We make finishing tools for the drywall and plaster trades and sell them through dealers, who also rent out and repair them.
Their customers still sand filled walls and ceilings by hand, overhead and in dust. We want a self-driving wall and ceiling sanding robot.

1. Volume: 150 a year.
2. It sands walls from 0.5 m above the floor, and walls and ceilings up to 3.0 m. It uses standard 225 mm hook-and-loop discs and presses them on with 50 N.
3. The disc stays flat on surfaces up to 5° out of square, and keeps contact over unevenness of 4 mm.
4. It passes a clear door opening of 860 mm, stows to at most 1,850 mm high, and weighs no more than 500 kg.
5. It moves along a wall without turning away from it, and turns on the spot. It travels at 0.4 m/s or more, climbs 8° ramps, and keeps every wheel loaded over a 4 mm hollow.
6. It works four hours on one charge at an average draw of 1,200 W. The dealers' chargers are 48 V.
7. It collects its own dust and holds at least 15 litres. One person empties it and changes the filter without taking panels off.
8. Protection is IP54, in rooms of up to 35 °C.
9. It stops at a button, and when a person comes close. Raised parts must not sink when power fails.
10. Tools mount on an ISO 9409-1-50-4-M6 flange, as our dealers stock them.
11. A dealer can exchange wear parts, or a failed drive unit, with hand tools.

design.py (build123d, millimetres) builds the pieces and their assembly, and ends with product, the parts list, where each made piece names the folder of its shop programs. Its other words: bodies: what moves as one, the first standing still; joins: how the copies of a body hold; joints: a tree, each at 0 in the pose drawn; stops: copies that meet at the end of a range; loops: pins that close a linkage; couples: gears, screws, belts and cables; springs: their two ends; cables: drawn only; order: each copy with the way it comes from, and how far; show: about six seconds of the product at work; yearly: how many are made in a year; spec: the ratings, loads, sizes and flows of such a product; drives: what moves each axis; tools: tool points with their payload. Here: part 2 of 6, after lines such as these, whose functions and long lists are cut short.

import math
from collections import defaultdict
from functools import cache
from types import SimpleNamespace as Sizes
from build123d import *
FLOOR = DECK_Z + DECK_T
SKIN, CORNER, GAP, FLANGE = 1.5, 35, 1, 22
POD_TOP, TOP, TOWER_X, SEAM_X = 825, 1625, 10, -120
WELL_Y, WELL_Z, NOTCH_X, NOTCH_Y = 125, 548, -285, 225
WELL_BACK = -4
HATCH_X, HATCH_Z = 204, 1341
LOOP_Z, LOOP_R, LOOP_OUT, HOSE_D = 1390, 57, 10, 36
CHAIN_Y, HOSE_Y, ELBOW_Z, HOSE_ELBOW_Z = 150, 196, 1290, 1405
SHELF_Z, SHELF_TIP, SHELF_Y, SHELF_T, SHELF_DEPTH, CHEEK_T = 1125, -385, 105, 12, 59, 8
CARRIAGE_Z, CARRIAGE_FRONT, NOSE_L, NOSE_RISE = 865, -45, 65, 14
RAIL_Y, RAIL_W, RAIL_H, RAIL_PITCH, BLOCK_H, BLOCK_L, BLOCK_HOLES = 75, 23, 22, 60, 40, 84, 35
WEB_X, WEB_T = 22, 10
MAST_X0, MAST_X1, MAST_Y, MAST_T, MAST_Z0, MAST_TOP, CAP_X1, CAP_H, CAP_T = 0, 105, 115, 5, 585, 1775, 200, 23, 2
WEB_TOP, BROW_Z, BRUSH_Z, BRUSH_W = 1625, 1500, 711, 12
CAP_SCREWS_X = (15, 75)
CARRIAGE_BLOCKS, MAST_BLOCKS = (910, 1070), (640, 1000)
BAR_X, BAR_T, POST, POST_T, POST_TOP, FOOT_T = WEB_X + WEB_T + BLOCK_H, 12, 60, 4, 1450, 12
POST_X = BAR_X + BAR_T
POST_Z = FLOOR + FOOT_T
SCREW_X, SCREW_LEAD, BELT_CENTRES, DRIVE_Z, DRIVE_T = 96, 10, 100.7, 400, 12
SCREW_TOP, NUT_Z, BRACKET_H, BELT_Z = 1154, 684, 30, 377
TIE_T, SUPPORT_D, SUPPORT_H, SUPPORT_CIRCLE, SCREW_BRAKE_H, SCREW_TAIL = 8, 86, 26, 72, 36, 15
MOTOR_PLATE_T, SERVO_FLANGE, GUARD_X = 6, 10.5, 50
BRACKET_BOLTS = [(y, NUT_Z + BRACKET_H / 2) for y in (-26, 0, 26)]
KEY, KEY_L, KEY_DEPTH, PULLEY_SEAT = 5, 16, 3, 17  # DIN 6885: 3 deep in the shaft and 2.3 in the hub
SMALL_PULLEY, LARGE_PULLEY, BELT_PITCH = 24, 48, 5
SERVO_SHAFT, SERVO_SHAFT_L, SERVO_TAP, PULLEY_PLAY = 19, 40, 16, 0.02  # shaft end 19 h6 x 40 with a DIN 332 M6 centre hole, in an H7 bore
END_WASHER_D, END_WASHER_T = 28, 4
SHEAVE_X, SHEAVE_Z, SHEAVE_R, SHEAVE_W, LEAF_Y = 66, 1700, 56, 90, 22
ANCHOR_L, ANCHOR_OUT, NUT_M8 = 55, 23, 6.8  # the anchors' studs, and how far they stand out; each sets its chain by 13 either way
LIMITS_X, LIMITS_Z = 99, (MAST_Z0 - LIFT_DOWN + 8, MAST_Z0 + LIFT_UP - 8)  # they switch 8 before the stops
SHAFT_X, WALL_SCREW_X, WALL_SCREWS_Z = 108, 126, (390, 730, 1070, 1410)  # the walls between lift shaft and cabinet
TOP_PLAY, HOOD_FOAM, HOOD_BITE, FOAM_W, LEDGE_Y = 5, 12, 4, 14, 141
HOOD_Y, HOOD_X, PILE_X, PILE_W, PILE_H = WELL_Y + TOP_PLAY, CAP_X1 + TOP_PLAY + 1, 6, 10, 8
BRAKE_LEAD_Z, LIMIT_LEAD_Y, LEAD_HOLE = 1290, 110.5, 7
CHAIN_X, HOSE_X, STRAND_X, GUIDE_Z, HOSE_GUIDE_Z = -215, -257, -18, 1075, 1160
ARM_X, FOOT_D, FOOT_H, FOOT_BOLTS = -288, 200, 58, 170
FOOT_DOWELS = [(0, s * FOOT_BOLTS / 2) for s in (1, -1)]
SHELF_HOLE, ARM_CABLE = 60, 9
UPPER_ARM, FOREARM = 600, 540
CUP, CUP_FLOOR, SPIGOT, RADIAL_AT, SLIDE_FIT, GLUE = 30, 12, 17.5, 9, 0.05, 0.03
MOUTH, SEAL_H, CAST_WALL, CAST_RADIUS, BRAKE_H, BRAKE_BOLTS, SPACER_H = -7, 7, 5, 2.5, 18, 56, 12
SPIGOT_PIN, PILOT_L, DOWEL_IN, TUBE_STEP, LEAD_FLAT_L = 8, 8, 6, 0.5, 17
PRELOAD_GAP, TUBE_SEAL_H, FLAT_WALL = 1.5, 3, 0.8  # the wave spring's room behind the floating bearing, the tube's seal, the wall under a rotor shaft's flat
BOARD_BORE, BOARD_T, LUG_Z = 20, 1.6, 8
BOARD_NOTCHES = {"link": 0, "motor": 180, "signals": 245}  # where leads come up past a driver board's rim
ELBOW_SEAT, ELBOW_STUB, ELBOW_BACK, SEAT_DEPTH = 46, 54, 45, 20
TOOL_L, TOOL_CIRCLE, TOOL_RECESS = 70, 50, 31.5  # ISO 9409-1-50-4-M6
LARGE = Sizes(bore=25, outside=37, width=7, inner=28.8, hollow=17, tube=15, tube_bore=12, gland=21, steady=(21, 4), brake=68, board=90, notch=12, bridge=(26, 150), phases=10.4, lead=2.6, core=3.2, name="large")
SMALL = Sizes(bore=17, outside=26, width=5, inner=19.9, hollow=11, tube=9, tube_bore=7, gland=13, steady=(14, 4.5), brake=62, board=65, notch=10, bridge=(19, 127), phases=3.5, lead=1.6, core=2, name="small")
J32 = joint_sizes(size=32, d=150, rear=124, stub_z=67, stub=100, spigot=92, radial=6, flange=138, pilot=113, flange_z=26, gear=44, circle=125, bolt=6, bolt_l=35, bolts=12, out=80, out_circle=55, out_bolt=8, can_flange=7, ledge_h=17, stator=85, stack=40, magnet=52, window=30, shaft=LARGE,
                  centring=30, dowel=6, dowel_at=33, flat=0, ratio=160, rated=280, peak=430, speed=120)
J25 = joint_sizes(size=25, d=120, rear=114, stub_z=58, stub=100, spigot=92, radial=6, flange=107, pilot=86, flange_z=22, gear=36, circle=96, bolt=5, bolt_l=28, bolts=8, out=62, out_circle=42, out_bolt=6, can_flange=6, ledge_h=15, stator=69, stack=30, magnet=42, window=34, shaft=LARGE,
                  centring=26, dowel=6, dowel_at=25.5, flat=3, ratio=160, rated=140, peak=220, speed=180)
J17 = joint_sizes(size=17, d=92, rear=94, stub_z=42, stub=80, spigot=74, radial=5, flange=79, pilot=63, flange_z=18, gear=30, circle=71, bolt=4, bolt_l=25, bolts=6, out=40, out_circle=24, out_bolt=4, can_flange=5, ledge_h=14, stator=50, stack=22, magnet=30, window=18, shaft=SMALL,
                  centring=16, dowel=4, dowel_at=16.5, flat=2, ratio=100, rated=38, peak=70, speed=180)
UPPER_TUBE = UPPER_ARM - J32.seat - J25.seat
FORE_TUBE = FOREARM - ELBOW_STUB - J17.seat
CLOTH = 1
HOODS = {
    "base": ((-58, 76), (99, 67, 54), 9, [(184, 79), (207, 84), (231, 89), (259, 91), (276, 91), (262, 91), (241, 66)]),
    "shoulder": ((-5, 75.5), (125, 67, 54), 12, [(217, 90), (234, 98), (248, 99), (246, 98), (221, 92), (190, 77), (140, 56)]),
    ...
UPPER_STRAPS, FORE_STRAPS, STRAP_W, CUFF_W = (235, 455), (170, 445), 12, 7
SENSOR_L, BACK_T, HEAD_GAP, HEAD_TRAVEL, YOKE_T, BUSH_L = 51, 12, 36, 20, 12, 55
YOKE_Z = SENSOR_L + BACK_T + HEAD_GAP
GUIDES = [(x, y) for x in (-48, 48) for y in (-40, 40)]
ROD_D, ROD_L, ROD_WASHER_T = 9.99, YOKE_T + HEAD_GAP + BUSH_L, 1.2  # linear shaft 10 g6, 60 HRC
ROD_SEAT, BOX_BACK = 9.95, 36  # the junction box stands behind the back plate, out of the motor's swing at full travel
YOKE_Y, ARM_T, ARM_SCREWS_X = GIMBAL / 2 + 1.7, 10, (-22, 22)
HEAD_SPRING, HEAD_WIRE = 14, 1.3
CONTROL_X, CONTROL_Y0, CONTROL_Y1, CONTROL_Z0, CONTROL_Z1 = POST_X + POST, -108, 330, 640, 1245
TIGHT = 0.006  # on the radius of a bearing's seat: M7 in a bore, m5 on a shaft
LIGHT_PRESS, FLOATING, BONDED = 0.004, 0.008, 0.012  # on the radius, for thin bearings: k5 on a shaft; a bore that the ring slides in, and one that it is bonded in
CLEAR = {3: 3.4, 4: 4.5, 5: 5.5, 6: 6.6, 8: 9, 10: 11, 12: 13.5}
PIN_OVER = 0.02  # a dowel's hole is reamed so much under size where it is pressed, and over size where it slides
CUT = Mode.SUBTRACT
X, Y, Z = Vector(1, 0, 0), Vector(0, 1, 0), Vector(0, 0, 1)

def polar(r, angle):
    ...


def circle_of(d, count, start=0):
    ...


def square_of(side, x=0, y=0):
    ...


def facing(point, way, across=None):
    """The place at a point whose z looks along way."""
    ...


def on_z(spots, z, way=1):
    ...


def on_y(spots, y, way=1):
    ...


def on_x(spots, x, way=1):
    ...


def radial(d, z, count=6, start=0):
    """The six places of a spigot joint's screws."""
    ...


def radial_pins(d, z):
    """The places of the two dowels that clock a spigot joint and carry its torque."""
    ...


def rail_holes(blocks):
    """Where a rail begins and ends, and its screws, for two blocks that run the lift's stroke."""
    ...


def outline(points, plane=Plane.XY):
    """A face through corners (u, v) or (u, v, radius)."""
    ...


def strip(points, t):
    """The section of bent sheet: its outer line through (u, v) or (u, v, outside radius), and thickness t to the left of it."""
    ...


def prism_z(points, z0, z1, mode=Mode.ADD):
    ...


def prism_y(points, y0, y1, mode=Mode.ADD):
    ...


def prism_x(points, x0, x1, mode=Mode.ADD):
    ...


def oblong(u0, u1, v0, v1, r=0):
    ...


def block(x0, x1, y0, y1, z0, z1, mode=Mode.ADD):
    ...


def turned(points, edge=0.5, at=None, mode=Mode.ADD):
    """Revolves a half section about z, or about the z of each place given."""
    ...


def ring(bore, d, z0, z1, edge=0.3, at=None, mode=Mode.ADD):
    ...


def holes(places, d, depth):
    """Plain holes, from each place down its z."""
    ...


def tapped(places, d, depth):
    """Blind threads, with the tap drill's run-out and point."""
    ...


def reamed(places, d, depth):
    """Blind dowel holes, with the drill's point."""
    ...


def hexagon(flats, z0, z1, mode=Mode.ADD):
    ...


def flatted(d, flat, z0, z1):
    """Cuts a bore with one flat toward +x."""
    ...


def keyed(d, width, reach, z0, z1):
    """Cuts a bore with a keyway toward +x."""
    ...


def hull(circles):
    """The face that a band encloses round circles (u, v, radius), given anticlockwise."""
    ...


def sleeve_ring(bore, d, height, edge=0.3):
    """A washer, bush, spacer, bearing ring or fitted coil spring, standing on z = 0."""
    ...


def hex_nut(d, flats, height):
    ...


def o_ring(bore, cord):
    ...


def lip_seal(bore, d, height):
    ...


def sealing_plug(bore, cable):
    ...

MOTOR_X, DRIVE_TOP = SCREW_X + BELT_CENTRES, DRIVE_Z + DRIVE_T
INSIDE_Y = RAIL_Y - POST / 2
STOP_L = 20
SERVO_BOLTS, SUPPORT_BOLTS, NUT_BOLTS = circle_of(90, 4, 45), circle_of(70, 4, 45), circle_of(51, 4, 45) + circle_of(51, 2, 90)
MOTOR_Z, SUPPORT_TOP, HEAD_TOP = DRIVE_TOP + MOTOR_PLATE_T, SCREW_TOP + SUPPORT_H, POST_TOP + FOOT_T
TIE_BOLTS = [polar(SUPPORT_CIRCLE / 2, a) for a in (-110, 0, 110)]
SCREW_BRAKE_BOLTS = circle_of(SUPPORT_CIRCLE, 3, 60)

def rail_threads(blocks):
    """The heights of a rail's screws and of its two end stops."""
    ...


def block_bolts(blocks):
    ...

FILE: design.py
def shaft_wall(side):
    """Parts the open lift shaft from the cabinet, from the deck to the column's head."""
    post, back = RAIL_Y + POST / 2, SHAFT_X + SKIN
    with BuildPart() as part:
        prism_z(strip([(TOWER_X, -WELL_Y), (back, -WELL_Y), (back, -post - SKIN), (WALL_SCREW_X + 10, -post - SKIN)], SKIN), POST_Z, POST_TOP)
        front = [(PILE_X, HEAD_TOP - 2 * SKIN), (PILE_X, HATCH_Z), (TOWER_X, HATCH_Z), (TOWER_X, WELL_Z), (WELL_BACK, WELL_Z)]
        prism_y([(WELL_BACK, FLOOR), (SHAFT_X - 4, FLOOR), (SHAFT_X - 4, HEAD_TOP - 2 * SKIN), *front], -WELL_Y, SKIN - WELL_Y)
        prism_x(strip([(SKIN - WELL_Y, POST_TOP), (SKIN - WELL_Y, HEAD_TOP), (-LEDGE_Y, HEAD_TOP)], SKIN), PILE_X + PILE_W, SHAFT_X - 4)  # a ledge, level with the column's head
        holes(on_y([(WALL_SCREW_X, z) for z in WALL_SCREWS_Z], -post), CLEAR[4], SKIN)
        if side > 0:
            holes(on_x([(-LIMIT_LEAD_Y, z) for z in LIMITS_Z], back), CLEAR[3], SKIN)  # the switches' leads fill these
            mirror(about=Plane.XZ, mode=Mode.REPLACE)
    return part.part


def make_near_shaft_wall():
    return shaft_wall(-1)


def make_far_shaft_wall():
    return shaft_wall(1)


def make_hood_gasket():
    y, back = HOOD_Y + (SKIN + FOAM_W) / 2, HOOD_X + (SKIN + FOAM_W) / 2
    with BuildPart() as part:
        prism_z(strip([(TOWER_X + SKIN, -y), (back, -y, FOAM_W + 1), (back, y, FOAM_W + 1), (TOWER_X + SKIN, y)], FOAM_W), HEAD_TOP, HEAD_TOP + HOOD_FOAM)
    return part.part


def make_hatch_seal():
    """The hatch's edge slides down in its pile."""
    with BuildPart() as part:
        block(PILE_X, PILE_X + PILE_W, -PILE_H / 2, PILE_H / 2, HATCH_Z, HEAD_TOP - 2 * SKIN)
    return part.part


def make_column_tie():
    """The top support lies on it in wide holes, and is tightened where the screw puts it with the mast run up."""
    with BuildPart() as part:
        with BuildSketch(Plane.XY.offset(SCREW_TOP)):
            add(outline(oblong(POST_X - 16, CONTROL_X - 0.5, -INSIDE_Y, INSIDE_Y)))
            with Locations((SCREW_X - 20, 0)):
                SlotCenterToCenter(40, 38, mode=CUT)
        extrude(amount=-TIE_T)
        holes(on_z([(SCREW_X + u, v) for u, v in TIE_BOLTS], SCREW_TOP), 8.5, TIE_T)
    return part.part


def make_column_head():
    half = [(POST_X - 5, 110, 5), (SHAFT_X - 3, 110), (SHAFT_X - 3, LEDGE_Y), (HOOD_X + LEDGE_Y - HOOD_Y, LEDGE_Y, 5)]
    with BuildPart() as part:
        prism_z([(p[0], -p[1], *p[2:]) for p in half] + half[::-1], POST_TOP, HEAD_TOP)
        holes(on_z([(SHEAVE_X + SHEAVE_R, s * LEAF_Y) for s in (1, -1)], HEAD_TOP), CLEAR[8], FOOT_T)
    return part.part


def rail_section(play):
    w = RAIL_W / 2 + play
    half = [(0, w), (-7, w), (-9, w - 2.5), (-13, w - 2.5), (-15, w), (-RAIL_H - play, w)]
    return half + [(x, -y) for x, y in half[::-1]]


def rail(blocks):
    """A size 25 profile rail; its foot lies at x = 0."""
    low, high, screws = rail_holes(blocks)
    with BuildPart() as part:
        prism_z(rail_section(0), low, high)
        holes(on_x([(0, z) for z in screws], -RAIL_H, -1), 7, RAIL_H)
        holes(on_x([(0, z) for z in screws], -RAIL_H, -1), 11, 9)
    return part.part


def make_column_rail():
    return rail(MAST_BLOCKS)


def make_mast_rail():
    return rail(CARRIAGE_BLOCKS)


def make_rail_block():
    with BuildPart() as part:
        block(-BLOCK_H, -5.5, -24, 24, -29, 29)
        block(1 - BLOCK_H, -5.5, -23, 23, -BLOCK_L / 2, BLOCK_L / 2)
        prism_z(rail_section(0.04), -BLOCK_L, BLOCK_L, CUT)
        holes(on_x(square_of(BLOCK_HOLES), -BLOCK_H, -1), 6, 8)
    return part.part


def make_end_stop():
    with BuildPart() as part:
        prism_x(oblong(-18, 18, -STOP_L / 2, STOP_L / 2, 2), -13, 0)
        holes(on_x([(0, 0)], -13, -1), CLEAR[6], 13)
    return part.part


def make_limit_switch():
    with BuildPart() as part:
        block(-25, 6, 0, 7, -13, 13)
        holes(on_y([(0, -8), (0, 8)], 7), CLEAR[3], 7)
        holes(on_y([(0, -8), (0, 8)], 7), 6.2, 3)
    return part.part


KEY_PLACES = [Pos(d / 2 - KEY_DEPTH, 0, z + 2) for d, z in ((PULLEY_SEAT, BELT_Z), (SCREW_TAIL, SUPPORT_TOP))]


def make_ball_screw():
    with BuildPart() as part:
        turned([(0, BELT_Z), (PULLEY_SEAT / 2, BELT_Z), (PULLEY_SEAT / 2, BELT_Z + 20), (10, BELT_Z + 20), (10, DRIVE_TOP + 54), (12.5, DRIVE_TOP + 54), (12.5, SCREW_TOP + 6), (10 + TIGHT, SCREW_TOP + 6), (10 + TIGHT, SCREW_TOP + 20),
                (SCREW_TAIL / 2, SCREW_TOP + 20), (SCREW_TAIL / 2, SUPPORT_TOP + 22), (0, SUPPORT_TOP + 22)], 0.3)
        for place in KEY_PLACES:
            add(make_pulley_key().moved(place), mode=CUT)
    return part.part


def make_ball_nut():
    with BuildPart() as part:
        turned([(12.55, -12), (31, -12), (31, 0), (19.98, 0), (19.98, 58), (12.55, 58)], 0.3)
        for s in (1, -1):
            block(s * 24, s * 32, -31, 31, -12, 0, CUT)  # DIN 69051 form B
        holes(on_z(NUT_BOLTS, 0), CLEAR[6], 12)
    return part.part


def make_fixed_support():
    with BuildPart() as part:
        prism_z(oblong(-34, 34, -34, 34, 8), 0, 22)
        ring(0, 57, 0, 52, 0.5)
        turned([(0, 0), (17, 0), (17, 12), (18.05, 12), (18.05, 40), (15.05, 40), (15.05, 52), (0, 52)], 0, mode=CUT)
        holes(on_z(SUPPORT_BOLTS, 22), CLEAR[6], 22)
    return part.part


def make_fixed_support_rings():
    with BuildPart() as part:
        turned([(10, -1), (15, -1), (15, 12.05), (18, 12.05), (18, 39.95), (15, 39.95), (15, 54), (10, 54)], 0.3)
    return part.part


def make_lock_nut():
    return hex_nut(20, 27, 11)


def make_top_support():
    """The screw's floating bearing slides in it, and the brake stands on it."""
    with BuildPart() as part:
        turned([(14, 0), (SUPPORT_D / 2, 0), (SUPPORT_D / 2, SUPPORT_H), (21 + TIGHT, SUPPORT_H), (21 + TIGHT, 4), (14, 4)])
        tapped(on_z(TIE_BOLTS, 0, -1), 6, 13)
        tapped(on_z(SCREW_BRAKE_BOLTS, SUPPORT_H), 4, 11)
    return part.part


def make_screw_brake():
    with BuildPart() as part:
        turned([(13, 0), (42, 0), (42, SCREW_BRAKE_H), (0, SCREW_BRAKE_H), (0, 25), (13, 25), (13, 10.1), (30.1, 10.1), (30.1, 3.9), (13, 3.9)])
        holes(on_z(SCREW_BRAKE_BOLTS, SCREW_BRAKE_H), CLEAR[4], SCREW_BRAKE_H)
    return part.part


def make_screw_brake_disc():
    with BuildPart() as part:
        turned([(0, 1), (12.5, 1), (12.5, 4), (30, 4), (30, 10), (12.5, 10), (12.5, 19), (0, 19)], 0.3)
        keyed(SCREW_TAIL + 0.03, KEY, SCREW_TAIL / 2 + 2.3, 1, 19)
    return part.part


def spiral_cover(length):
    """A telescopic spring of steel band round the ball screw, standing on its widest coil."""
    with BuildPart() as part:
        turned([(26, 0), (28, 0), (17, length), (15, length)], 0)
    return part.part


COVERS = {"Lower screw cover": (DRIVE_TOP + 52, NUT_Z - 12, "chassis", "mast"), "Upper screw cover": (NUT_Z + BRACKET_H, SCREW_TOP, "mast", "chassis")}


def make_lower_screw_cover():
    low, high, *_ = COVERS["Lower screw cover"]
    return spiral_cover(high - low)


def make_upper_screw_cover():
    low, high, *_ = COVERS["Upper screw cover"]
    return spiral_cover(high - low)


def make_bearing_6004_inner():
    return sleeve_ring(20, 27, 12)


def make_bearing_6004_outer():
    return sleeve_ring(27.1, 42, 12)


def make_lift_motor():
    with BuildPart() as part:
        prism_z(oblong(-40, 40, -40, 40, 5), 0, SERVO_FLANGE)
        prism_z([(x * a, y * b) for a, b in ((1, 1), (-1, 1), (-1, -1), (1, -1)) for x, y in ((40, 14), (14, 40))[::a * b]], SERVO_FLANGE, 170)
        ring(0, 70, -3, 0)
        block(40, 52, -13, 13, 125, 155)
        holes(on_z(SERVO_BOLTS, SERVO_FLANGE), CLEAR[6], SERVO_FLANGE)
        holes([facing((0, 0, -3), -Z)], 22.1, 63)
    return part.part


SERVO_END = facing((0, 0, -SERVO_SHAFT_L), -Z)


def make_lift_motor_shaft():
    """It ends inside the pulley, so that the end washer clamps the hub against the shoulder."""
    hub, r = BELT_Z - MOTOR_Z, (SERVO_SHAFT - PULLEY_PLAY) / 2
    with BuildPart() as part:
        turned([(0, -SERVO_SHAFT_L), (r, -SERVO_SHAFT_L), (r, hub + 20), (11, hub + 20), (11, 59.9), (0, 59.9)], 0.3)
        block(7, 12, -2.98, 2.98, hub + 2, hub + 18)
        tapped([SERVO_END], 6, SERVO_TAP)
    return part.part


def pulley_radius(teeth):
    return teeth * BELT_PITCH / math.tau - 0.57


SCREW_PULLEY_SET, MOTOR_PULLEY_SET = facing((PULLEY_SEAT / 2 - KEY_DEPTH + KEY + 8, 0, 10), X), facing((0, (SERVO_SHAFT - PULLEY_PLAY) / 2 + 6, 10), Y)  # set screws, on the key and on the shaft


def toothed_pulley(teeth, bore, key, set_screw, flange, tight=0):
    with BuildPart() as part:
        with BuildSketch():
            Circle(pulley_radius(teeth))
            with PolarLocations(pulley_radius(teeth) - 0.6, teeth):
                Circle(1.5, mode=CUT)
        extrude(amount=20)
        for z in (0, 18.5):
            ring(0, flange, z, z + 1.5)
        keyed(bore - tight, key, bore / 2 + key / 2 - 0.2, 0, 20)
        ring(0, 5, -10, 25, 0, [set_screw], CUT)
    return part.part


def make_motor_pulley():
    return toothed_pulley(SMALL_PULLEY, SERVO_SHAFT, 6, MOTOR_PULLEY_SET, 42)


def make_pulley_washer():
    return sleeve_ring(CLEAR[6], END_WASHER_D, END_WASHER_T)


def make_screw_pulley():
    return toothed_pulley(LARGE_PULLEY, PULLEY_SEAT, KEY, SCREW_PULLEY_SET, 82, tight=0.02)


def make_pulley_key():
    with BuildPart() as part:
        prism_x(oblong(-KEY / 2, KEY / 2, 0, KEY_L, KEY / 2 - 0.05), 0, KEY)
    return part.part


def make_lift_belt():
    band = lambda more: hull([(0, 0, pulley_radius(LARGE_PULLEY) + more), (BELT_CENTRES, 0, pulley_radius(SMALL_PULLEY) + more)])
    with BuildPart() as part:
        extrude(band(1.7) - band(0), 15, dir=Z)
    return part.part


def make_nut_bracket():
    with BuildPart() as part:
        prism_z([(WEB_X + WEB_T, -38), (SCREW_X + 32, -38, 20), (SCREW_X + 32, 38, 20), (WEB_X + WEB_T, 38)], NUT_Z, NUT_Z + BRACKET_H)
        holes(on_z([(SCREW_X, 0)], NUT_Z, -1), 40.02, BRACKET_H)
        tapped(on_z([(SCREW_X + u, v) for u, v in NUT_BOLTS], NUT_Z, -1), 6, 15)
        tapped(on_x(BRACKET_BOLTS, WEB_X + WEB_T, -1), 10, 18)
    return part.part


WEB_PLATE, WEB_PROUD, SEAT_Y = 12, 0.5, 102  # the plate as cut; the seats of rails and blocks are milled after welding


def make_mast_web():
    with BuildPart() as part:
        with BuildSketch(Plane.YZ.offset(WEB_X - WEB_PROUD)):
            with Locations((0, (MAST_Z0 + WEB_TOP) / 2)):
                Rectangle(2 * MAST_Y, WEB_TOP - MAST_Z0)
            with Locations(*[(0, z) for z in range(800, 1600, 180)]):
                SlotOverall(140, 70, rotation=90, mode=CUT)
        extrude(amount=WEB_PLATE)
        for x in (WEB_X - WEB_PLATE, WEB_X + WEB_T):
            block(x, x + WEB_PLATE, -SEAT_Y, SEAT_Y, MAST_Z0, WEB_TOP, CUT)
        holes(on_x([(s * RAIL_Y, z) for s in (1, -1) for z in rail_threads(CARRIAGE_BLOCKS)], WEB_X, -1), 6, WEB_T)
        holes(on_x(block_bolts(MAST_BLOCKS), WEB_X, -1), CLEAR[6], WEB_T)
        holes(on_x(BRACKET_BOLTS, WEB_X, -1), CLEAR[10], WEB_T)
    return part.part


CAP_SCREW_Z = MAST_TOP - 14


def mast_cheek(side):
    with BuildPart() as part:
        block(MAST_X0, MAST_X1, -MAST_T / 2, MAST_T / 2, MAST_Z0, MAST_TOP - 2 * CAP_T - 1)
        holes(on_y([(x, CAP_SCREW_Z) for x in CAP_SCREWS_X], MAST_T / 2), 4, MAST_T)
        turned([(0, 0), (6.72, 0), (3.3, -3.42), (3.3, -MAST_T), (0, -MAST_T)], 0, on_y([(SHEAVE_X, SHEAVE_Z)], side * MAST_T / 2, side), CUT)
    return part.part


def make_near_mast_cheek():
    return mast_cheek(-1)


def make_far_mast_cheek():
    return mast_cheek(1)


def make_mast_brow():
    with BuildPart() as part:
        block(MAST_X0, MAST_X0 + 3, -MAST_Y, MAST_Y, BROW_Z, MAST_TOP - 2 * CAP_T - 1)
    return part.part


def make_mast_cap():
    y, low = MAST_Y + MAST_T + CAP_T, MAST_TOP - CAP_H
    with BuildPart() as part:
        prism_x(strip([(y, low), (y, MAST_TOP), (-y, MAST_TOP), (-y, low)], CAP_T), MAST_X0, CAP_X1)
        holes([p for s in (1, -1) for p in on_y([(x, CAP_SCREW_Z) for x in CAP_SCREWS_X], s * y, s)], CLEAR[4], CAP_T)
    return part.part


def make_chain_pulley():
    w, r = SHEAVE_W / 2, SHEAVE_R + 5
    half = [(19, w - 12), (21 - TIGHT, w - 12), (21 - TIGHT, w), (r, w), (r, LEAF_Y + 7), (r - 10, LEAF_Y + 7), (r - 10, LEAF_Y - 7), (r, LEAF_Y - 7)]
    with BuildPart() as part:
        turned(half + [(a, -z) for a, z in half[::-1]])
    return part.part


def make_pulley_axle():
    with BuildPart() as part:
        ring(0, 20 + 2 * TIGHT, -MAST_Y, MAST_Y, 0.3)
        tapped([facing((0, 0, s * MAST_Y), Z * s) for s in (1, -1)], 6, 14)
    return part.part


def make_pulley_spacer():
    return sleeve_ring(21, 25, MAST_Y - SHEAVE_W / 2 - 0.1, 0)


def make_chain_anchor():
    """A stud with a clevis; a nut on each side of the plate sets the chain's length and turns the clevis square."""
    with BuildPart() as part:
        turned([(0, -ANCHOR_L), (4, -ANCHOR_L), (4, 0), (7, 0), (7, 22), (0, 22)], 0.4)
        block(-7, 7, -2.2, 2.2, 8, 22, CUT)
        holes(on_y([(0, 15)], 8), 5.1, 16)
    return part.part


def make_brush_strip():
    with BuildPart() as part:
        block(MAST_X0 - 3, MAST_X0, -2, 2, BRUSH_Z, CAP_SCREW_Z)
        block(MAST_X0 - BRUSH_W, MAST_X0, -1, 1, BRUSH_Z, CAP_SCREW_Z)
    return part.part


CARRIAGE_X = WEB_X - BLOCK_H
ANCHOR_Z = SHELF_Z - 40
BLOCK_SEAT_W, BLOCK_SEAT_DEPTH = 54, 1  # the blocks' two seats are milled in one set-up, once the carriage is welded
CARRIAGE_BACK = CARRIAGE_X + BLOCK_SEAT_DEPTH
FIXTURE_Z = (CARRIAGE_Z + 30, CARRIAGE_Z + 170)


def make_carriage_plate():
    with BuildPart() as part:
        block(CARRIAGE_BACK - SHELF_T, CARRIAGE_BACK, -SHELF_Y, SHELF_Y, CARRIAGE_Z, SHELF_Z - SHELF_T)
        for y in (-RAIL_Y, RAIL_Y):
            block(CARRIAGE_X, CARRIAGE_BACK, y - BLOCK_SEAT_W / 2, y + BLOCK_SEAT_W / 2, CARRIAGE_Z, SHELF_Z, CUT)
        holes(on_x(block_bolts(CARRIAGE_BLOCKS), CARRIAGE_X), CLEAR[6], SHELF_T)
        holes(on_x([(0, z) for z in FIXTURE_Z], CARRIAGE_BACK), CLEAR[6], SHELF_T)
    return part.part


def make_shelf_plate():
    nose = [(SHELF_TIP + 13, SHELF_Y), (SHELF_TIP, SHELF_Y - 13)]
    with BuildPart() as part:
        prism_z([(CARRIAGE_X - 3, -SHELF_Y), (CARRIAGE_X - 3, SHELF_Y), *nose, *[(x, -y) for x, y in nose[::-1]]], SHELF_Z - SHELF_T, SHELF_Z)
        holes(on_z([(ARM_X + u, v) for u, v in circle_of(FOOT_BOLTS, 4, 45)], SHELF_Z), 8, SHELF_T)
        holes(on_z([(ARM_X + u, v) for u, v in FOOT_DOWELS], SHELF_Z), 7.97, SHELF_T)
        holes(on_z([(ARM_X, 0)], SHELF_Z), SHELF_HOLE, SHELF_T)
    return part.part


def make_shelf_cheek():
    tip, low, back = SHELF_TIP + 13, SHELF_Z - SHELF_DEPTH, TOWER_X - 2
    with BuildPart() as part:
        prism_y([(tip, SHELF_Z), (tip, low + NOSE_RISE, 20), (tip + NOSE_L, low, 60), (CARRIAGE_FRONT, low, 40), (CARRIAGE_FRONT, CARRIAGE_Z, 25), (back, CARRIAGE_Z), (back, SHELF_Z)], -CHEEK_T / 2, CHEEK_T / 2)
        holes(on_y([(tip + 22, SHELF_Z - 22)], CHEEK_T / 2), 13, CHEEK_T)
    return part.part


def make_anchor_lug():
    with BuildPart() as part:
        block(CARRIAGE_BACK, WEB_X - 3, -38, 38, ANCHOR_Z - SHELF_T, ANCHOR_Z)
        holes(on_z([(SHEAVE_X - SHEAVE_R, s * LEAF_Y) for s in (1, -1)], ANCHOR_Z), CLEAR[8], SHELF_T)
    return part.part


def make_chain_guide():
    with BuildPart() as part:
        prism_z([(CHAIN_X - 30, SHELF_Y + CHEEK_T), (CHAIN_X + 30, SHELF_Y + CHEEK_T), (CHAIN_X + 24, CHAIN_Y + 24, 15), (CHAIN_X - 24, CHAIN_Y + 24, 15)], GUIDE_Z, GUIDE_Z + 4)
        holes(on_z([(CHAIN_X, CHAIN_Y)], GUIDE_Z + 4), 31, 4)
    return part.part


def make_hose_guide():
    y, top = SHELF_Y + CHEEK_T, HOSE_GUIDE_Z + 4
    with BuildPart() as part:
        prism_x(strip([(HOSE_Y + 26, top), (y, top, 9), (y, GUIDE_Z + 15)], 4), HOSE_X - 25, HOSE_X + 25)
        holes(on_z([(HOSE_X, HOSE_Y)], top), HOSE_D + 2, 4)
    return part.part


# ---------------------------------------------------------------- arm joints


def stub_place(j):
    """The shoulder of a housing's stub, with z out along the stub."""
    return facing((j.seat, 0, j.stub_z), X, Z)


def window_z(j):
    return j.stub_z + (j.spigot - 20 - j.window) / 2 - 2


def spigot(place, j, depth):
    """A stub that ends in a turned spigot; place is its shoulder."""
    r = j.spigot / 2 - SLIDE_FIT / 2
    turned([(0, -depth), (j.stub / 2, -depth), (j.stub / 2, 0), (r, 0), (r, SPIGOT - 1), (r - 1, SPIGOT), (0, SPIGOT)], 0, [place])


def spigot_holes(place, j):
    holes([place * p for p in radial(j.spigot, RADIAL_AT)], j.radial, 12)
    holes([place * p for p in radial_pins(j.spigot, RADIAL_AT)], SPIGOT_PIN - PIN_OVER, 12)


def socket_holes(j, z):
    holes(radial(j.stub, z), CLEAR[j.radial], 6)
    holes(radial_pins(j.stub, z), SPIGOT_PIN + PIN_OVER, 6)


def barrel_room(j):
    """The machined inside of a housing's barrel, from mouth to rear."""
    wall, behind, neck = j.d / 2 - CAST_WALL, j.ledge + j.ledge_h, j.rear_bore / 2 - 1.3
    return [(j.flange / 2 + 0.5, MOUTH), (j.flange / 2, MOUTH + 0.5), (j.flange / 2, j.ledge), (j.pilot / 2 + 0.5, j.ledge), (j.pilot / 2, j.ledge + 0.5), (j.pilot / 2, behind - 2),
            (wall, behind), (wall, j.rear - 19), (neck, j.rear - 14), (neck, j.rear - 4.2), (j.rear_bore / 2, j.rear - 4.2), (j.rear_bore / 2, j.rear - 1), (j.rear_bore / 2 + 0.5, j.rear)]


def stub_room(j):
    """What the core leaves hollow in a stub: its bore, and the cable window into the barrel."""
    with BuildPart() as part:
        ring(0, j.spigot - 20, -j.seat + 10, SPIGOT + 30, 0, [stub_place(j)])
        ring(0, j.d + 2, MOUTH, j.rear, 0, mode=CUT)
        ring(0, j.window, 0, j.seat, 0, [facing((10, 0, window_z(j)), X)])
        ring(0, j.d - 2 * CAST_WALL, MOUTH, j.ledge + j.ledge_h, 0, mode=CUT)
    return part.part


def ledge_corner(body, j):
    return body.edges().sort_by_distance((0, j.d / 2 - CAST_WALL, j.ledge + j.ledge_h))[:1]


def joint_housing(j):
    with BuildPart() as part:
        ring(0, j.d, MOUTH, j.rear, 0)
        spigot(stub_place(j), j, j.seat)
        fillet(part.edges().filter_by(GeomType.BSPLINE), CAST_RADIUS)
        turned([(0, MOUTH), *barrel_room(j), (0, j.rear)], 0, mode=CUT)
        fillet(ledge_corner(part.part, j), CAST_RADIUS)
        add(stub_room(j), mode=CUT)
        tapped(on_z(circle_of(j.circle, j.bolts, 180 / j.bolts), j.ledge, -1), j.bolt, j.flange_z + j.bolt_l - j.ledge + 0.6)
        tapped(on_z(circle_of(j.cap_circle, 4, 45), j.rear), 3, 8)
        spigot_holes(stub_place(j), j)
    return part.part

def make_joint_housing_32():
    return joint_housing(J32)


def make_joint_housing_25():
    return joint_housing(J25)


def make_joint_housing_17():
    return joint_housing(J17)


ELBOW_TOP = ELBOW_SEAT + ELBOW_BACK
ELBOW_PLACES = [facing((0, 0, 0), -Z, X), facing((ELBOW_STUB, 0, ELBOW_SEAT), X, Z)]


def elbow_room(more=0):
    r = J25.stub / 2 - CAST_WALL
    with BuildPart() as part:
        turned([(0, -SPIGOT - more), (r - 9, -SPIGOT - more), (r - 9, 4), (r, 16), (r, ELBOW_TOP - 17), (r - 12, ELBOW_TOP - CAST_WALL), (0, ELBOW_TOP - 1)], 0)
        ring(0, J17.spigot - 20, -ELBOW_STUB, SPIGOT + more, 0, ELBOW_PLACES[1:])
    return part.part


ELBOW_SHAPE = [(0, 0), (J25.stub / 2, 0), (J25.stub / 2, ELBOW_TOP - 15), (J25.stub / 2 - 15, ELBOW_TOP), (0, ELBOW_TOP + 5)]


def make_elbow_casting():
    with BuildPart() as part:
        turned(ELBOW_SHAPE, 0)
        for place, j, depth in zip(ELBOW_PLACES, (J25, J17), (1, ELBOW_STUB)):
            spigot(place, j, depth)
        add(elbow_room(), mode=CUT)
        for place, j in zip(ELBOW_PLACES, (J25, J17)):
            spigot_holes(place, j)
    return part.part


def output_bolts(j):
    return circle_of(j.out_circle, 8, 22.5)


def centring_boss(j):
    """The part of an output's half section that enters the reducer's recess and holds the cable tube."""
    r = j.centring / 2 - 0.015
    return [(j.tube_seat / 2, -CUP_FLOOR), (j.tube_seat / 2, PILOT_L), (r, PILOT_L), (r, 0), (j.seal / 2, 0)]


def output_holes(j):
    holes(on_z(output_bolts(j), 0), CLEAR[j.out_bolt], CUP_FLOOR)
    reamed(on_z([(j.dowel_at, 0)], 0), j.dowel - PIN_OVER, DOWEL_IN + 1)


def output_cup(j):
    hub, socket, bore = j.seal / 2, j.stub / 2, j.spigot / 2
    with BuildPart() as part:
        turned([*centring_boss(j), (hub, MOUTH - 1), (socket, MOUTH - 1), (socket, -CUP), (bore, -CUP), (bore, -CUP_FLOOR)])
        output_holes(j)
        socket_holes(j, RADIAL_AT - CUP)
    return part.part


def make_output_cup_32():
    return output_cup(J32)


def make_output_cup_25():
    return output_cup(J25)


def make_output_cup_17():
    return output_cup(J17)


TOOL_D = 63


def make_tool_flange():
    j = J17
    with BuildPart() as part:
        turned([*centring_boss(j), (j.seal / 2, 10 - TOOL_L), (TOOL_D / 2, 10 - TOOL_L), (TOOL_D / 2, -TOOL_L), (TOOL_RECESS / 2, -TOOL_L), (TOOL_RECESS / 2, -CUP_FLOOR)])
        output_holes(j)
        tapped(on_z(circle_of(TOOL_CIRCLE, 4, 45), -TOOL_L, -1), 6, 12)
        turned([(0, 0), (3.01, 0), (3.01, -8), (0, -9.8)], 0, on_z([(TOOL_CIRCLE / 2, 0)], -TOOL_L, -1), CUT)
    return part.part


def make_flange_lamp():
    """It sits on the hub behind the flange, whose outside stays free for a tool's rim."""
    return sleeve_ring(J17.seal + 0.1, 78, 6, 1.5)


def tube_seat(j):
    """The ground end of a cable tube, which is pressed into the output: diameter, from and to."""
    return j.tube_seat + 0.03, -CUP_FLOOR, PILOT_L


def tube_profile(j):
    """A cable tube's ground outside (r, z): its seat, the g6 length that runs in the rotor shaft's seal and bearing, and a lead-in for both."""
    (seat, low, high), r, tip = tube_seat(j), j.shaft.tube / 2 - 0.005, j.board - 4
    return [(seat / 2, low), (seat / 2, high), (r, high), (r, tip - 1.5), (r - 0.3, tip)]


def cable_tube(j):
    outside, r = tube_profile(j), j.shaft.tube_bore / 2
    with BuildPart() as part:
        turned([(r, outside[0][1]), *outside, (r, outside[-1][1])], 0)
    return part.part


def tube_seal(s):
    """Its lip runs on the cable tube and keeps the reducer's grease out of the hollow shaft."""
    a, b = s.tube / 2, s.gland / 2
    with BuildPart() as part:
        turned([(a - 0.1, 0.3), (a + 0.4, 0), (a + 0.9, 2), (b - 0.7, 2), (b - 0.7, 0), (b, 0), (b, TUBE_SEAL_H), (a + 0.3, TUBE_SEAL_H)], 0)
    return part.part


def make_large_tube_seal():
    return tube_seal(LARGE)


def make_small_tube_seal():
    return tube_seal(SMALL)


def steady_ring(s, outer):
    """A ring of the bearing in the rotor shaft's tail, which steadies the cable tube just under its encoder ring."""
    d, width = s.steady
    middle = (s.tube + d) / 2
    return sleeve_ring(middle + 0.1, d, width, 0.2) if outer else sleeve_ring(s.tube, middle, width, 0.2)


def make_bearing_6702_inner():
    return steady_ring(LARGE, False)


def make_bearing_6702_outer():
    return steady_ring(LARGE, True)


def make_bearing_679_inner():
    return steady_ring(SMALL, False)


def make_bearing_679_outer():
    return steady_ring(SMALL, True)


def wave_spring(s):
    """Four waves that press the floating bearing's outer ring, drawn 0.2 higher than their room."""
    r, t, high = s.outside / 2 - 0.25, 0.3, PRELOAD_GAP + 0.2
    crests = [(r * (k / 2 + flat) * 0.92, (high - t) * (1 - k % 2)) for k in range(-2, 3) for flat in (-0.12, 0.12)]
    with BuildPart() as part:
        prism_y(crests + [(x, z + t) for x, z in crests[::-1]], -r - 1, r + 1)
        ring(s.inner + 2, 2 * r, -1, high + 1, 0, mode=Mode.INTERSECT)
    return part.part


def make_large_wave_spring():
    return wave_spring(LARGE)


def make_small_wave_spring():
    return wave_spring(SMALL)


def make_cable_tube_32():
    return cable_tube(J32)


def make_cable_tube_25():
    return cable_tube(J25)


def make_cable_tube_17():
    return cable_tube(J17)


def plate_screws(j):
    return circle_of(j.can - 6 - (j is not J17), 3, 30)


def lead_flat(j):
    """The motor's leads lie on this flat while the can goes through the housing's bore."""
    if j.flat:
        block(-j.can, j.flat - j.can / 2, -j.can, j.can, j.can_end - LEAD_FLAT_L, j.brake_z, CUT)


def motor_can(j):
    s, seat = j.shaft, j.gear + 13
    with BuildPart() as part:
        turned([(s.outside / 2 - 1.5, j.gear), (j.flange / 2 - 0.02, j.gear), (j.flange / 2 - 0.02, j.ledge), (j.can / 2, j.ledge), (j.can / 2, j.can_end), (j.stator / 2 + 0.02, j.can_end), (j.stator / 2 + 0.02, seat),
                (j.stator / 2 - 2, seat), (j.stator / 2 - 2, j.gear + 10), (s.outside / 2 + BONDED, j.gear + 10), (s.outside / 2 + BONDED, j.gear + 10 - s.width), (s.outside / 2 - 1.5, j.gear + 10 - s.width)], 0.4)
        holes(on_z(circle_of(j.circle, j.bolts, 180 / j.bolts), j.gear, -1), CLEAR[j.bolt], j.can_flange)
        tapped(on_z(plate_screws(j), j.can_end), 3, 8)
        holes(on_x([(0, j.leads)], -j.can / 2, -1), 11, 9)  # motor leads
        lead_flat(j)
    return part.part


def make_motor_can_32():
    return motor_can(J32)


def make_motor_can_25():
    return motor_can(J25)


def make_motor_can_17():
    return motor_can(J17)


def end_plate(j):
    s, low = j.shaft, j.can_end - 3
    seat, lip, floor = s.outside / 2 + FLOATING, s.inner / 2 + 0.5, low + s.width + PRELOAD_GAP
    with BuildPart() as part:
        turned([(seat, low), (j.stator / 2, low), (j.stator / 2, j.can_end), (j.can / 2, j.can_end), (j.can / 2, j.brake_z), (lip, j.brake_z), (lip, floor), (seat, floor)], 0.4)
        holes(on_z(plate_screws(j), j.brake_z), CLEAR[3], 7)
        if j is not J17:
            holes(on_z(circle_of(BRAKE_BOLTS, 3, 30), j.brake_z), 3, 10)
        lead_flat(j)
    return part.part


def make_end_plate_32():
    return end_plate(J32)


def make_end_plate_25():
    return end_plate(J25)


def make_end_plate_17():
    return end_plate(J17)


def rotor_flat(s):
    return s.steady[0] / 2 + FLAT_WALL


def rotor_seats(j):
    """The two ground bearing seats: diameter, from and to."""
    d = j.shaft.bore + 2 * LIGHT_PRESS
    return [(d, j.gear + 1, j.gear + 10), (d, j.can_end - 3, j.brake_z + 2)]


def rotor_shaft(j):
    s = j.shaft
    seat, end, front, rear, tail = s.bore / 2 + LIGHT_PRESS, s.bore / 2 - 0.3, j.gear + 10, j.can_end - 3, j.brake_z + BRAKE_H - 1
    nose, steady, floors = j.gear - 10, s.steady[0] / 2 - LIGHT_PRESS, (j.gear - 10 + TUBE_SEAL_H, tail - s.steady[1])
    inside = [(steady, tail), (steady, floors[1]), (s.hollow / 2, floors[1]), (s.hollow / 2, floors[0]), (s.gland / 2, floors[0]), (s.gland / 2, nose)]
    with BuildPart() as part:
        turned([(end, nose), (end, j.gear), (seat, j.gear + 1), (seat, front), (s.inner / 2 - 0.1, front), (s.inner / 2 - 0.1, front + 1), (s.inner / 2 + 2, front + 1), (s.inner / 2 + 2, front + 5),
                (s.inner / 2 - 0.1, front + 5), (s.inner / 2 - 0.1, rear), (seat, rear), (seat, j.brake_z + 2), (end, j.brake_z + 3), (end, tail), *inside], 0.2)
        ring(s.hollow, s.hollow + 0.8, *floors, 0)
        for low, high in ((nose, j.gear), (j.brake_z + 3, tail)):
            block(rotor_flat(s), 20, -15, 15, low, high, CUT)
    return part.part


def make_rotor_shaft_32():
    return rotor_shaft(J32)


def make_rotor_shaft_25():
    return rotor_shaft(J25)


def make_rotor_shaft_17():
    return rotor_shaft(J17)


def cap_room(j):
    r = j.rear_bore / 2 - 2.9
    with BuildPart() as part:
        revolve(outline([(0, j.rear - 5), (r, j.rear - 5), (r - 0.7, j.top - 2.3, 4), (0, j.top - 2.3)], Plane.XZ), Axis.Z)
    return part.part


def joint_cap(j):
    r, lip = j.d / 2, j.rear_bore / 2 - 0.2
    with BuildPart() as part:
        revolve(outline([(0, j.top), (lip - 1.1, j.top, 6.3), (lip - 0.5, j.rear + 3, 1), (r, j.rear + 3), (r, j.rear), (lip, j.rear, 0.6), (lip, j.rear - 1.5), (lip - 1.25, j.rear - 1.5, 0.6), (lip - 1.3, j.rear - 4.5), (lip - 1.7, j.rear - 5), (0, j.rear - 5)], Plane.XZ), Axis.Z)
        add(cap_room(j), mode=CUT)
        holes(on_z(circle_of(j.cap_circle, 4, 45), j.rear + 3), CLEAR[3], 3)
    return part.part


def make_joint_cap_32():
    return joint_cap(J32)


def make_joint_cap_25():
    return joint_cap(J25)


def make_joint_cap_17():
    return joint_cap(J17)


def reducer_body(j):
    with BuildPart() as part:
        turned([(j.out / 2 + 0.05, 1), (j.pilot / 2, 1), (j.pilot / 2, j.flange_z), (j.flange / 2 - 0.02, j.flange_z), (j.flange / 2 - 0.02, j.gear), (j.out / 2 + 0.05, j.gear),
                (j.out / 2 + 0.05, 12.05), (j.out / 2 + 4.05, 12.05), (j.out / 2 + 4.05, 4.95), (j.out / 2 + 0.05, 4.95)])
        holes(on_z(circle_of(j.circle, j.bolts, 180 / j.bolts), j.gear), CLEAR[j.bolt], j.gear - j.flange_z)
    return part.part


def reducer_output(j):
    """The crossed-roller bearing's inner ring with the flexspline's cup."""
    r, floor = j.out / 2, j.flange_z - 2
    with BuildPart() as part:
        turned([(j.shaft.tube / 2 + 0.5, 0), (r, 0), (r, 5), (r + 4, 5), (r + 4, 12), (r, 12), (r, j.gear - 1), (r - 1.2, j.gear - 1), (r - 1.2, floor), (j.shaft.tube / 2 + 0.5, floor)], 0.3)
        holes(on_z(output_bolts(j), 0, -1), j.out_bolt, floor - 2)
        holes(on_z([(0, 0)], 0, -1), j.centring, PILOT_L + 0.5)
        holes(on_z([(j.dowel_at, 0)], 0, -1), j.dowel + PIN_OVER, DOWEL_IN + 1)
    return part.part


def wave_generator(j):
    """Its hub stops on the front bearing's inner ring and locks it against the shaft's shoulder, as its thrust turns round in braking."""
    with BuildPart() as part:
        ring(0, j.out - 2.5, j.gear - 10, j.gear - 1)
        ring(j.shaft.bore + 2 * SLIDE_FIT, j.shaft.inner - 0.2, j.gear - 1, j.gear + 10 - j.shaft.width, 0)
        flatted(j.shaft.bore - 0.6 + 2 * GLUE, rotor_flat(j.shaft) + GLUE, j.gear - 10, j.gear)
    return part.part


def stator(j):
    with BuildPart() as part:
        ring(j.magnet + 1, j.stator, 0, j.stack)
        add([Solid.make_box(j.stator / 2 - j.magnet / 2 - 5, 2, j.stack, Plane((j.magnet / 2, -1, 0))).rotate(Axis.Z, a) for a in range(15, 360, 30)], mode=CUT)
    return part.part


def make_reducer_body_32():
    return reducer_body(J32)


def make_reducer_body_25():
    return reducer_body(J25)


def make_reducer_body_17():
    return reducer_body(J17)


def make_reducer_output_32():
    return reducer_output(J32)


def make_reducer_output_25():
    return reducer_output(J25)


def make_reducer_output_17():
    return reducer_output(J17)


def make_wave_generator_32():
    return wave_generator(J32)


def make_wave_generator_25():
    return wave_generator(J25)


def make_wave_generator_17():
    return wave_generator(J17)


def make_stator_32():
    return stator(J32)


def make_stator_25():
    return stator(J25)


def make_stator_17():
    return stator(J17)


def make_rotor_32():
    return sleeve_ring(LARGE.inner - 0.15, J32.magnet, J32.stack - 6)


def make_rotor_25():
    return sleeve_ring(LARGE.inner - 0.15, J25.magnet, J25.stack - 6)


def make_rotor_17():
    return sleeve_ring(SMALL.inner - 0.15, J17.magnet, J17.stack - 6)


def rotor_bearing(s, outer):
    """A ring of a rotor's bearing; the balls are drawn as a rib of the inner ring, which runs in the outer's track."""
    play, high = 0.05 * outer, 1
    r, low, top = s.inner / 2 + play, (s.width - high) / 2 - play, (s.width + high) / 2 + play
    with BuildPart() as part:
        ring(*((2 * r, s.outside) if outer else (s.bore, 2 * r)), 0, s.width)
        ring(2 * r - 1, 2 * (r + high), low, top, 0, mode=CUT if outer else Mode.ADD)
    return part.part


def make_bearing_6805_inner():
    return rotor_bearing(LARGE, False)


def make_bearing_6805_outer():
    return rotor_bearing(LARGE, True)


def make_bearing_6803_inner():
    return rotor_bearing(SMALL, False)


def make_bearing_6803_outer():
    return rotor_bearing(SMALL, True)


SPACERS = circle_of(BRAKE_BOLTS, 3, 90)


def brake(s):
    with BuildPart() as part:
        turned([(s.bore / 2 + 2, 0), (s.brake / 2, 0), (s.brake / 2, BRAKE_H), (21, BRAKE_H), (21, 13), (s.bore / 2 + 4, 13), (s.bore / 2 + 4, 7.1), (23.1, 7.1), (23.1, 3.9), (s.bore / 2 + 2, 3.9)], 0.3)
        holes(on_z(circle_of(BRAKE_BOLTS, 3, 30), BRAKE_H), CLEAR[3], BRAKE_H)
        holes(on_z(circle_of(BRAKE_BOLTS, 3, 30), BRAKE_H), 5.8, 5)
        holes(on_z(SPACERS, BRAKE_H), 3, 7)
        holes(on_z(circle_of(63, 2), BRAKE_H), 10, BRAKE_H)  # cable channels
    return part.part


def brake_disc(s):
    with BuildPart() as part:
        turned([(0, 3), (s.bore / 2 + 1.5, 3), (s.bore / 2 + 1.5, 4), (23, 4), (23, 7), (s.bore / 2 + 3, 7), (s.bore / 2 + 3, 13.5), (0, 13.5)], 0.3)
        flatted(s.bore - 0.6 + 2 * GLUE, rotor_flat(s) + GLUE, 3, 14)
    return part.part


def encoder_reader(s):
    with BuildPart() as part:
        ring(s.tube + 4, 62, 0, 2)
        holes(on_z(SPACERS, 2), CLEAR[3], 2)
        holes(on_z([*circle_of(63, 2), polar(31.5, 255)], 2), 10, 2)  # cable channels
        ring(0, 9, 2, 5, 0.5, on_z([polar(26, 236)], 0))
    return part.part


def make_large_brake():
    return brake(LARGE)


def make_large_brake_disc():
    return brake_disc(LARGE)


def make_elbow_brake():
    """The large brake with lighter springs: in a sudden stop it slips before the elbow's smaller reducer is overloaded."""
    return brake(LARGE)


def make_elbow_brake_disc():
    return brake_disc(LARGE)


def make_small_brake():
    return brake(SMALL)


def make_small_brake_disc():
    return brake_disc(SMALL)


def make_large_encoder_reader():
    return encoder_reader(LARGE)


def make_small_encoder_reader():
    return encoder_reader(SMALL)


def make_large_motor_ring():
    return sleeve_ring(LARGE.bore - 0.55, 38, 3.5)


def make_small_motor_ring():
    return sleeve_ring(SMALL.bore - 0.55, 38, 3.5)


def make_large_output_ring():
    return sleeve_ring(LARGE.tube + 2 * GLUE, 38, 4)


def make_small_output_ring():
    return sleeve_ring(SMALL.tube + 2 * GLUE, 38, 4)


def make_joint_seal_32():
    return lip_seal(J32.seal, J32.flange, SEAL_H)


def make_joint_seal_25():
    return lip_seal(J25.seal, J25.flange, SEAL_H)


def make_joint_seal_17():
    return lip_seal(J17.seal, J17.flange, SEAL_H)


def make_cap_ring_32():
    return o_ring(J32.rear_bore - 3, 2)


def make_cap_ring_25():
    return o_ring(J25.rear_bore - 3, 2)


def make_cap_ring_17():
    return o_ring(J17.rear_bore - 3, 2)


def make_board_spacer():
    with BuildPart() as part:
        hexagon(5, 0, SPACER_H)
        ring(0, 3, -6, 0)
        holes(on_z([(0, 0)], SPACER_H), 3, 7)
    return part.part


def driver_board(s):
    with BuildPart() as part:
        with BuildSketch():
            Circle(s.board / 2)
            Circle(BOARD_BORE / 2, mode=CUT)
            with Locations(*SPACERS):
                Circle(1.6, mode=CUT)
            with Locations(*[polar(s.board / 2, angle) for angle in BOARD_NOTCHES.values()]):
                Circle(s.notch / 2, mode=CUT)
        extrude(amount=BOARD_T)
    return part.part


def make_driver_board():
    return driver_board(SMALL)


def make_large_driver_board():
    return driver_board(LARGE)


# ---------------------------------------------------------------- arm links and sleeve


def make_arm_foot():
    r, spig = J32.stub / 2, J32.spigot / 2 - SLIDE_FIT / 2
    with BuildPart() as part:
        turned([(52, 0), (FOOT_D / 2, 0), (FOOT_D / 2, 12), (74, 12), (r + 4, FOOT_H - 8), (r + 4, FOOT_H), (spig, FOOT_H), (spig, FOOT_H + SPIGOT), (r - 14, FOOT_H + SPIGOT), (r - 14, FOOT_H - 10), (52, 12)])
        holes(on_z(circle_of(FOOT_BOLTS, 4, 45), 12), CLEAR[8], 12)
        holes(on_z(FOOT_DOWELS, 12), 8.1, 12)
        spigot_holes(Pos(0, 0, FOOT_H), J32)
    return part.part


def make_foot_seal():
    """Grips the arm's cable and shuts the shelf under the hollow foot, so that no dust rises into the joints."""
    return sealing_plug(SHELF_HOLE, ARM_CABLE)


def arm_tube(j, length):
    with BuildPart() as part:
        seat = [(j.spigot / 2 - 1, SEAT_DEPTH + 1), (j.spigot / 2, SEAT_DEPTH), (j.spigot / 2, 0), (j.stub / 2, 0)]
        turned(seat + [(r, length - z) for r, z in seat[::-1]])
        for z in (RADIAL_AT, length - RADIAL_AT):
            socket_holes(j, z)
    return part.part


def make_upper_arm_tube():
    return arm_tube(J32, UPPER_TUBE)


def make_forearm_tube():
    return arm_tube(J17, FORE_TUBE)


def cloth_face(rings, side):
    """The smooth face through the halves of closed rings of points that lie on one side of y = 0, and its two hems and two seams."""
    half = len(rings[0]) // 2
    rows = [[r[side * i] if 0 < i < half else Vector(r[i].X, 0, r[i].Z) for i in range(half + 1)] for r in rings]
    face = Face.make_surface_from_array_of_points(rows, tol=0.03, min_deg=3)
    middles = rows[0][half // 2], rows[-1][half // 2], rows[len(rows) // 2][0], rows[len(rows) // 2][-1]
    return face, [min(face.edges(), key=lambda e: e.distance_to(p)) for p in middles]


def cloth(rings, side=1):
    """One of the two panels of cloth that lie on the given rings."""
    outside = []
    for k, r in enumerate(rings):
        before, after = rings[max(k - 1, 0)], rings[min(k + 1, len(rings) - 1)]
        middle = sum(r, Vector()) / len(r)
        ways = [(r[(i + 1) % len(r)] - r[i - 1]).cross(after[i] - before[i]) if 0 < k < len(rings) - 1 else p - middle for i, p in enumerate(r)]
        sense = math.copysign(CLOTH, sum(w.dot(p - middle) for w, p in zip(ways, r)))
        outside.append([p + w.normalized() * sense for p, w in zip(r, ways)])
    (inner, inner_rims), (outer, outer_rims) = cloth_face(rings, side), cloth_face(outside, side)
    hems = [Face.make_surface_from_curves(a, b) for a, b in zip(outer_rims, inner_rims)]
    with BuildPart() as part:
        add(Solid(Shell([outer, inner, *hems])).fix(), clean=False)
    return part.part


def along(values, f):
    """A smooth curve through evenly spaced values, level at its ends, at the fraction f of its length."""
    k = min(int(f * (len(values) - 1)), len(values) - 2)
    t, padded = f * (len(values) - 1) - k, [values[1], *values, values[-2]]
    a, b, c, d = padded[k:k + 4]
    return b + t * ((c - a) / 2 + t * (a - 2.5 * b + 2 * c - d / 2 + t * (1.5 * (b - c) + (d - a) / 2)))


def hood_rings(name, count=65, points=64):
    """A joint's hood, gathered into folds that fade toward its hems and its inner corner."""
    (z0, r0), (x1, z1, r1), fold, rows = HOODS[name]
    reaches, widths = zip((x1 + r0, r0), *rows, (z1 + r1 - z0, r1))
    rings, seed = [], len(name)
    for k in range(count):
        f = k / (count - 1)
        way, far = Vector(-math.cos(f * math.pi / 2), 0, math.sin(f * math.pi / 2)), along(reaches, f)
        near = ((way.X / (x1 - r0)) ** 4 + (way.Z / (z1 - r1 - z0)) ** 4) ** -0.25
        gathered, row = math.sin(min(5 * f, 5 - 5 * f, 1) * math.pi / 2) ** 2, []
        full = 2 + 0.7 * gathered
        for a in (math.tau * i / points for i in range(points)):
            size = (abs(math.cos(a)) ** full + abs(math.sin(a)) ** full) ** (-1 / full)
            ray = (way * (near - far) / 2 * math.cos(a) + Y * along(widths, f) * math.sin(a)) * size
            wave = 0.5 + 0.3 * math.sin(36 * f + 2.4 * math.sin(2 * a + seed) + 3 * a) + 0.2 * math.sin(9 * a + 9 * f + seed + 2 * math.sin(9 * f))
            row.append(Vector(x1, 0, z0) + way * (near + far) / 2 + ray + ray.normalized() * fold * wave * gathered * math.sin(a / 2) ** 2)
        rings.append(row)
    return rings


def tube_rings(start, end, r, straps, count=31, points=32):
    """A link's sleeve along z: snug at its ends and straps, with long slanting creases between."""
    rings = []
    for k in range(count):
        z = start + (end - start) * k / (count - 1)
        slack = min(max(min(abs(z - s) for s in (start, end, *straps)) - 20, 0) / 40, 1)
        size = lambda a: r + slack * (2.6 + 1.6 * math.sin(6 * a + z / 22) + math.sin(2 * a - z / 37))
        rings.append([Vector(size(a) * math.cos(a), size(a) * math.sin(a), z) for a in (math.tau * i / points for i in range(points))])
    return rings


def upper_rings():
    return tube_rings(HOODS["shoulder"][1][0], UPPER_ARM - HOODS["elbow"][1][0], HOODS["elbow"][1][2], UPPER_STRAPS)


def fore_rings():
    return tube_rings(HOODS["forearm"][1][0], FOREARM - HOODS["first wrist"][1][0], HOODS["forearm"][1][2], FORE_STRAPS)


def make_base_hood():
    return cloth(hood_rings("base"))


def make_base_hood_back():
    return cloth(hood_rings("base"), -1)


def make_shoulder_hood():
    return cloth(hood_rings("shoulder"))


def make_shoulder_hood_back():
    return cloth(hood_rings("shoulder"), -1)


def make_elbow_hood():
    return cloth(hood_rings("elbow"))


def make_elbow_hood_back():
    return cloth(hood_rings("elbow"), -1)


def make_forearm_hood():
    return cloth(hood_rings("forearm"))


def make_forearm_hood_back():
    return cloth(hood_rings("forearm"), -1)


def make_first_wrist_hood():
    return cloth(hood_rings("first wrist"))


def make_first_wrist_hood_back():
    return cloth(hood_rings("first wrist"), -1)


def make_second_wrist_hood():
    return cloth(hood_rings("second wrist"))


def make_second_wrist_hood_back():
    return cloth(hood_rings("second wrist"), -1)


def make_third_wrist_hood():
    return cloth(hood_rings("third wrist"))


def make_third_wrist_hood_back():
    return cloth(hood_rings("third wrist"), -1)


def make_upper_arm_sleeve():
    return cloth(upper_rings())


def make_forearm_sleeve():
    return cloth(fore_rings())


def make_base_cuff():
    return sleeve_ring(J32.stub + 2 * GLUE, 2 * HOODS["base"][1][2], CUFF_W, 0)


def make_wrist_cuff():
    return sleeve_ring(J17.stub + 2 * GLUE, 2 * HOODS["third wrist"][1][2], CUFF_W, 0)


CONDUIT_D = 26
UPPER_HOSES = [(-24, 75.5, HOSE_D / 2), (18, 71.5, CONDUIT_D / 2)]


def make_hose_strap():
    band = lambda more: hull([(0, 0, HOODS["elbow"][1][2] + CLOTH + more), *[(u, v, r + 0.5 + more) for u, v, r in UPPER_HOSES[::-1]]])
    with BuildPart() as part:
        extrude(band(1.5) - band(0), STRAP_W, dir=Z)
    return part.part


def make_sleeve_strap():
    return sleeve_ring(2 * (HOODS["forearm"][1][2] + CLOTH), 2 * (HOODS["forearm"][1][2] + CLOTH) + 3, STRAP_W, 0)


# ---------------------------------------------------------------- sanding head

SENSOR_BOLTS = circle_of(26, 4)
BACK_X, RANGER_Y, BOX_SCREWS_Y = 72, (-34, 34), (-28, 28)
TRAVEL_STOPS = [(0, -42), (0, 42)]


def make_force_sensor():
    with BuildPart() as part:
        turned([(0, -3), (TOOL_RECESS / 2 - 0.02, -3), (TOOL_RECESS / 2 - 0.02, 0), (36, 0), (36, 10), (19, 10), (19, 26), (16, 28), (16, 34), (19, 36), (19, SENSOR_L), (0, SENSOR_L)])
        holes(on_z(circle_of(TOOL_CIRCLE, 4, 45), 10), CLEAR[6], 10)
        holes(on_z(SENSOR_BOLTS, SENSOR_L), 5, 10)
        holes(on_z([(TOOL_CIRCLE / 2, 0)], 0, -1), 5.98, 7)
    return part.part


def make_back_plate():
    top, middle = SENSOR_L + BACK_T, SENSOR_L + BACK_T / 2
    with BuildPart() as part:
        prism_z(oblong(-BACK_X, BACK_X, -56, 56, 8), SENSOR_L, top)
        holes(on_z(GUIDES, top), 19.05, BACK_T)
        holes(on_z(SENSOR_BOLTS, top), CLEAR[5], BACK_T)
        tapped(on_z(TRAVEL_STOPS, top), 4, 8)
        tapped(on_x([(y + dy, middle) for y in RANGER_Y for dy in (-9, 9)], BACK_X), 3, 7)
        tapped(on_x([(y, middle) for y in BOX_SCREWS_Y], -BACK_X, -1), 4, 9)
    return part.part


def make_guide_bush():
    """Two rows of balls in each: the head's weight and the pad's drag put 2.3 N m on one, of the 8.5 that it bears."""
    return sleeve_ring(10.02, 19, BUSH_L)


ROD_PROFILE = [(ROD_D / 2 - 0.4, 0), (ROD_D / 2, 1.5), (ROD_D / 2, ROD_L - 1.5), (ROD_D / 2 - 0.4, ROD_L)]


def make_guide_rod():
    """Pressed flush into the yoke plate; a washer on its other end stops the slide."""
    with BuildPart() as part:
        turned([(0, 0), *ROD_PROFILE, (0, ROD_L)], 0)
        tapped(on_z([(0, 0)], ROD_L), 5, 11)
    return part.part


def make_rod_washer():
    return sleeve_ring(5.3, 15, ROD_WASHER_T, 0)


def make_travel_stop():
    with BuildPart() as part:
        hexagon(7, 0, HEAD_GAP - HEAD_TRAVEL)
        ring(0, 4, -6, 0)
    return part.part


def make_head_spring():
    """Four of these give 7.6 N/mm: 50 N on a ceiling and the head's own weight take half of the travel, and the stop is at 160 N."""
    return sleeve_ring(HEAD_SPRING - 2 * HEAD_WIRE, HEAD_SPRING, HEAD_GAP, 0)


def make_yoke_plate():
    top = YOKE_Z + YOKE_T
    with BuildPart() as part:
        prism_z(oblong(-60, 60, -YOKE_Y, YOKE_Y, 10), YOKE_Z, top)
        prism_z(oblong(-30, 30, -26, 26, 10), YOKE_Z, top, CUT)
        holes(on_z(GUIDES, top), ROD_SEAT, YOKE_T)
        tapped([p for s in (1, -1) for p in on_y([(x, YOKE_Z + YOKE_T / 2) for x in ARM_SCREWS_X], s * YOKE_Y, s)], 5, 12)
    return part.part
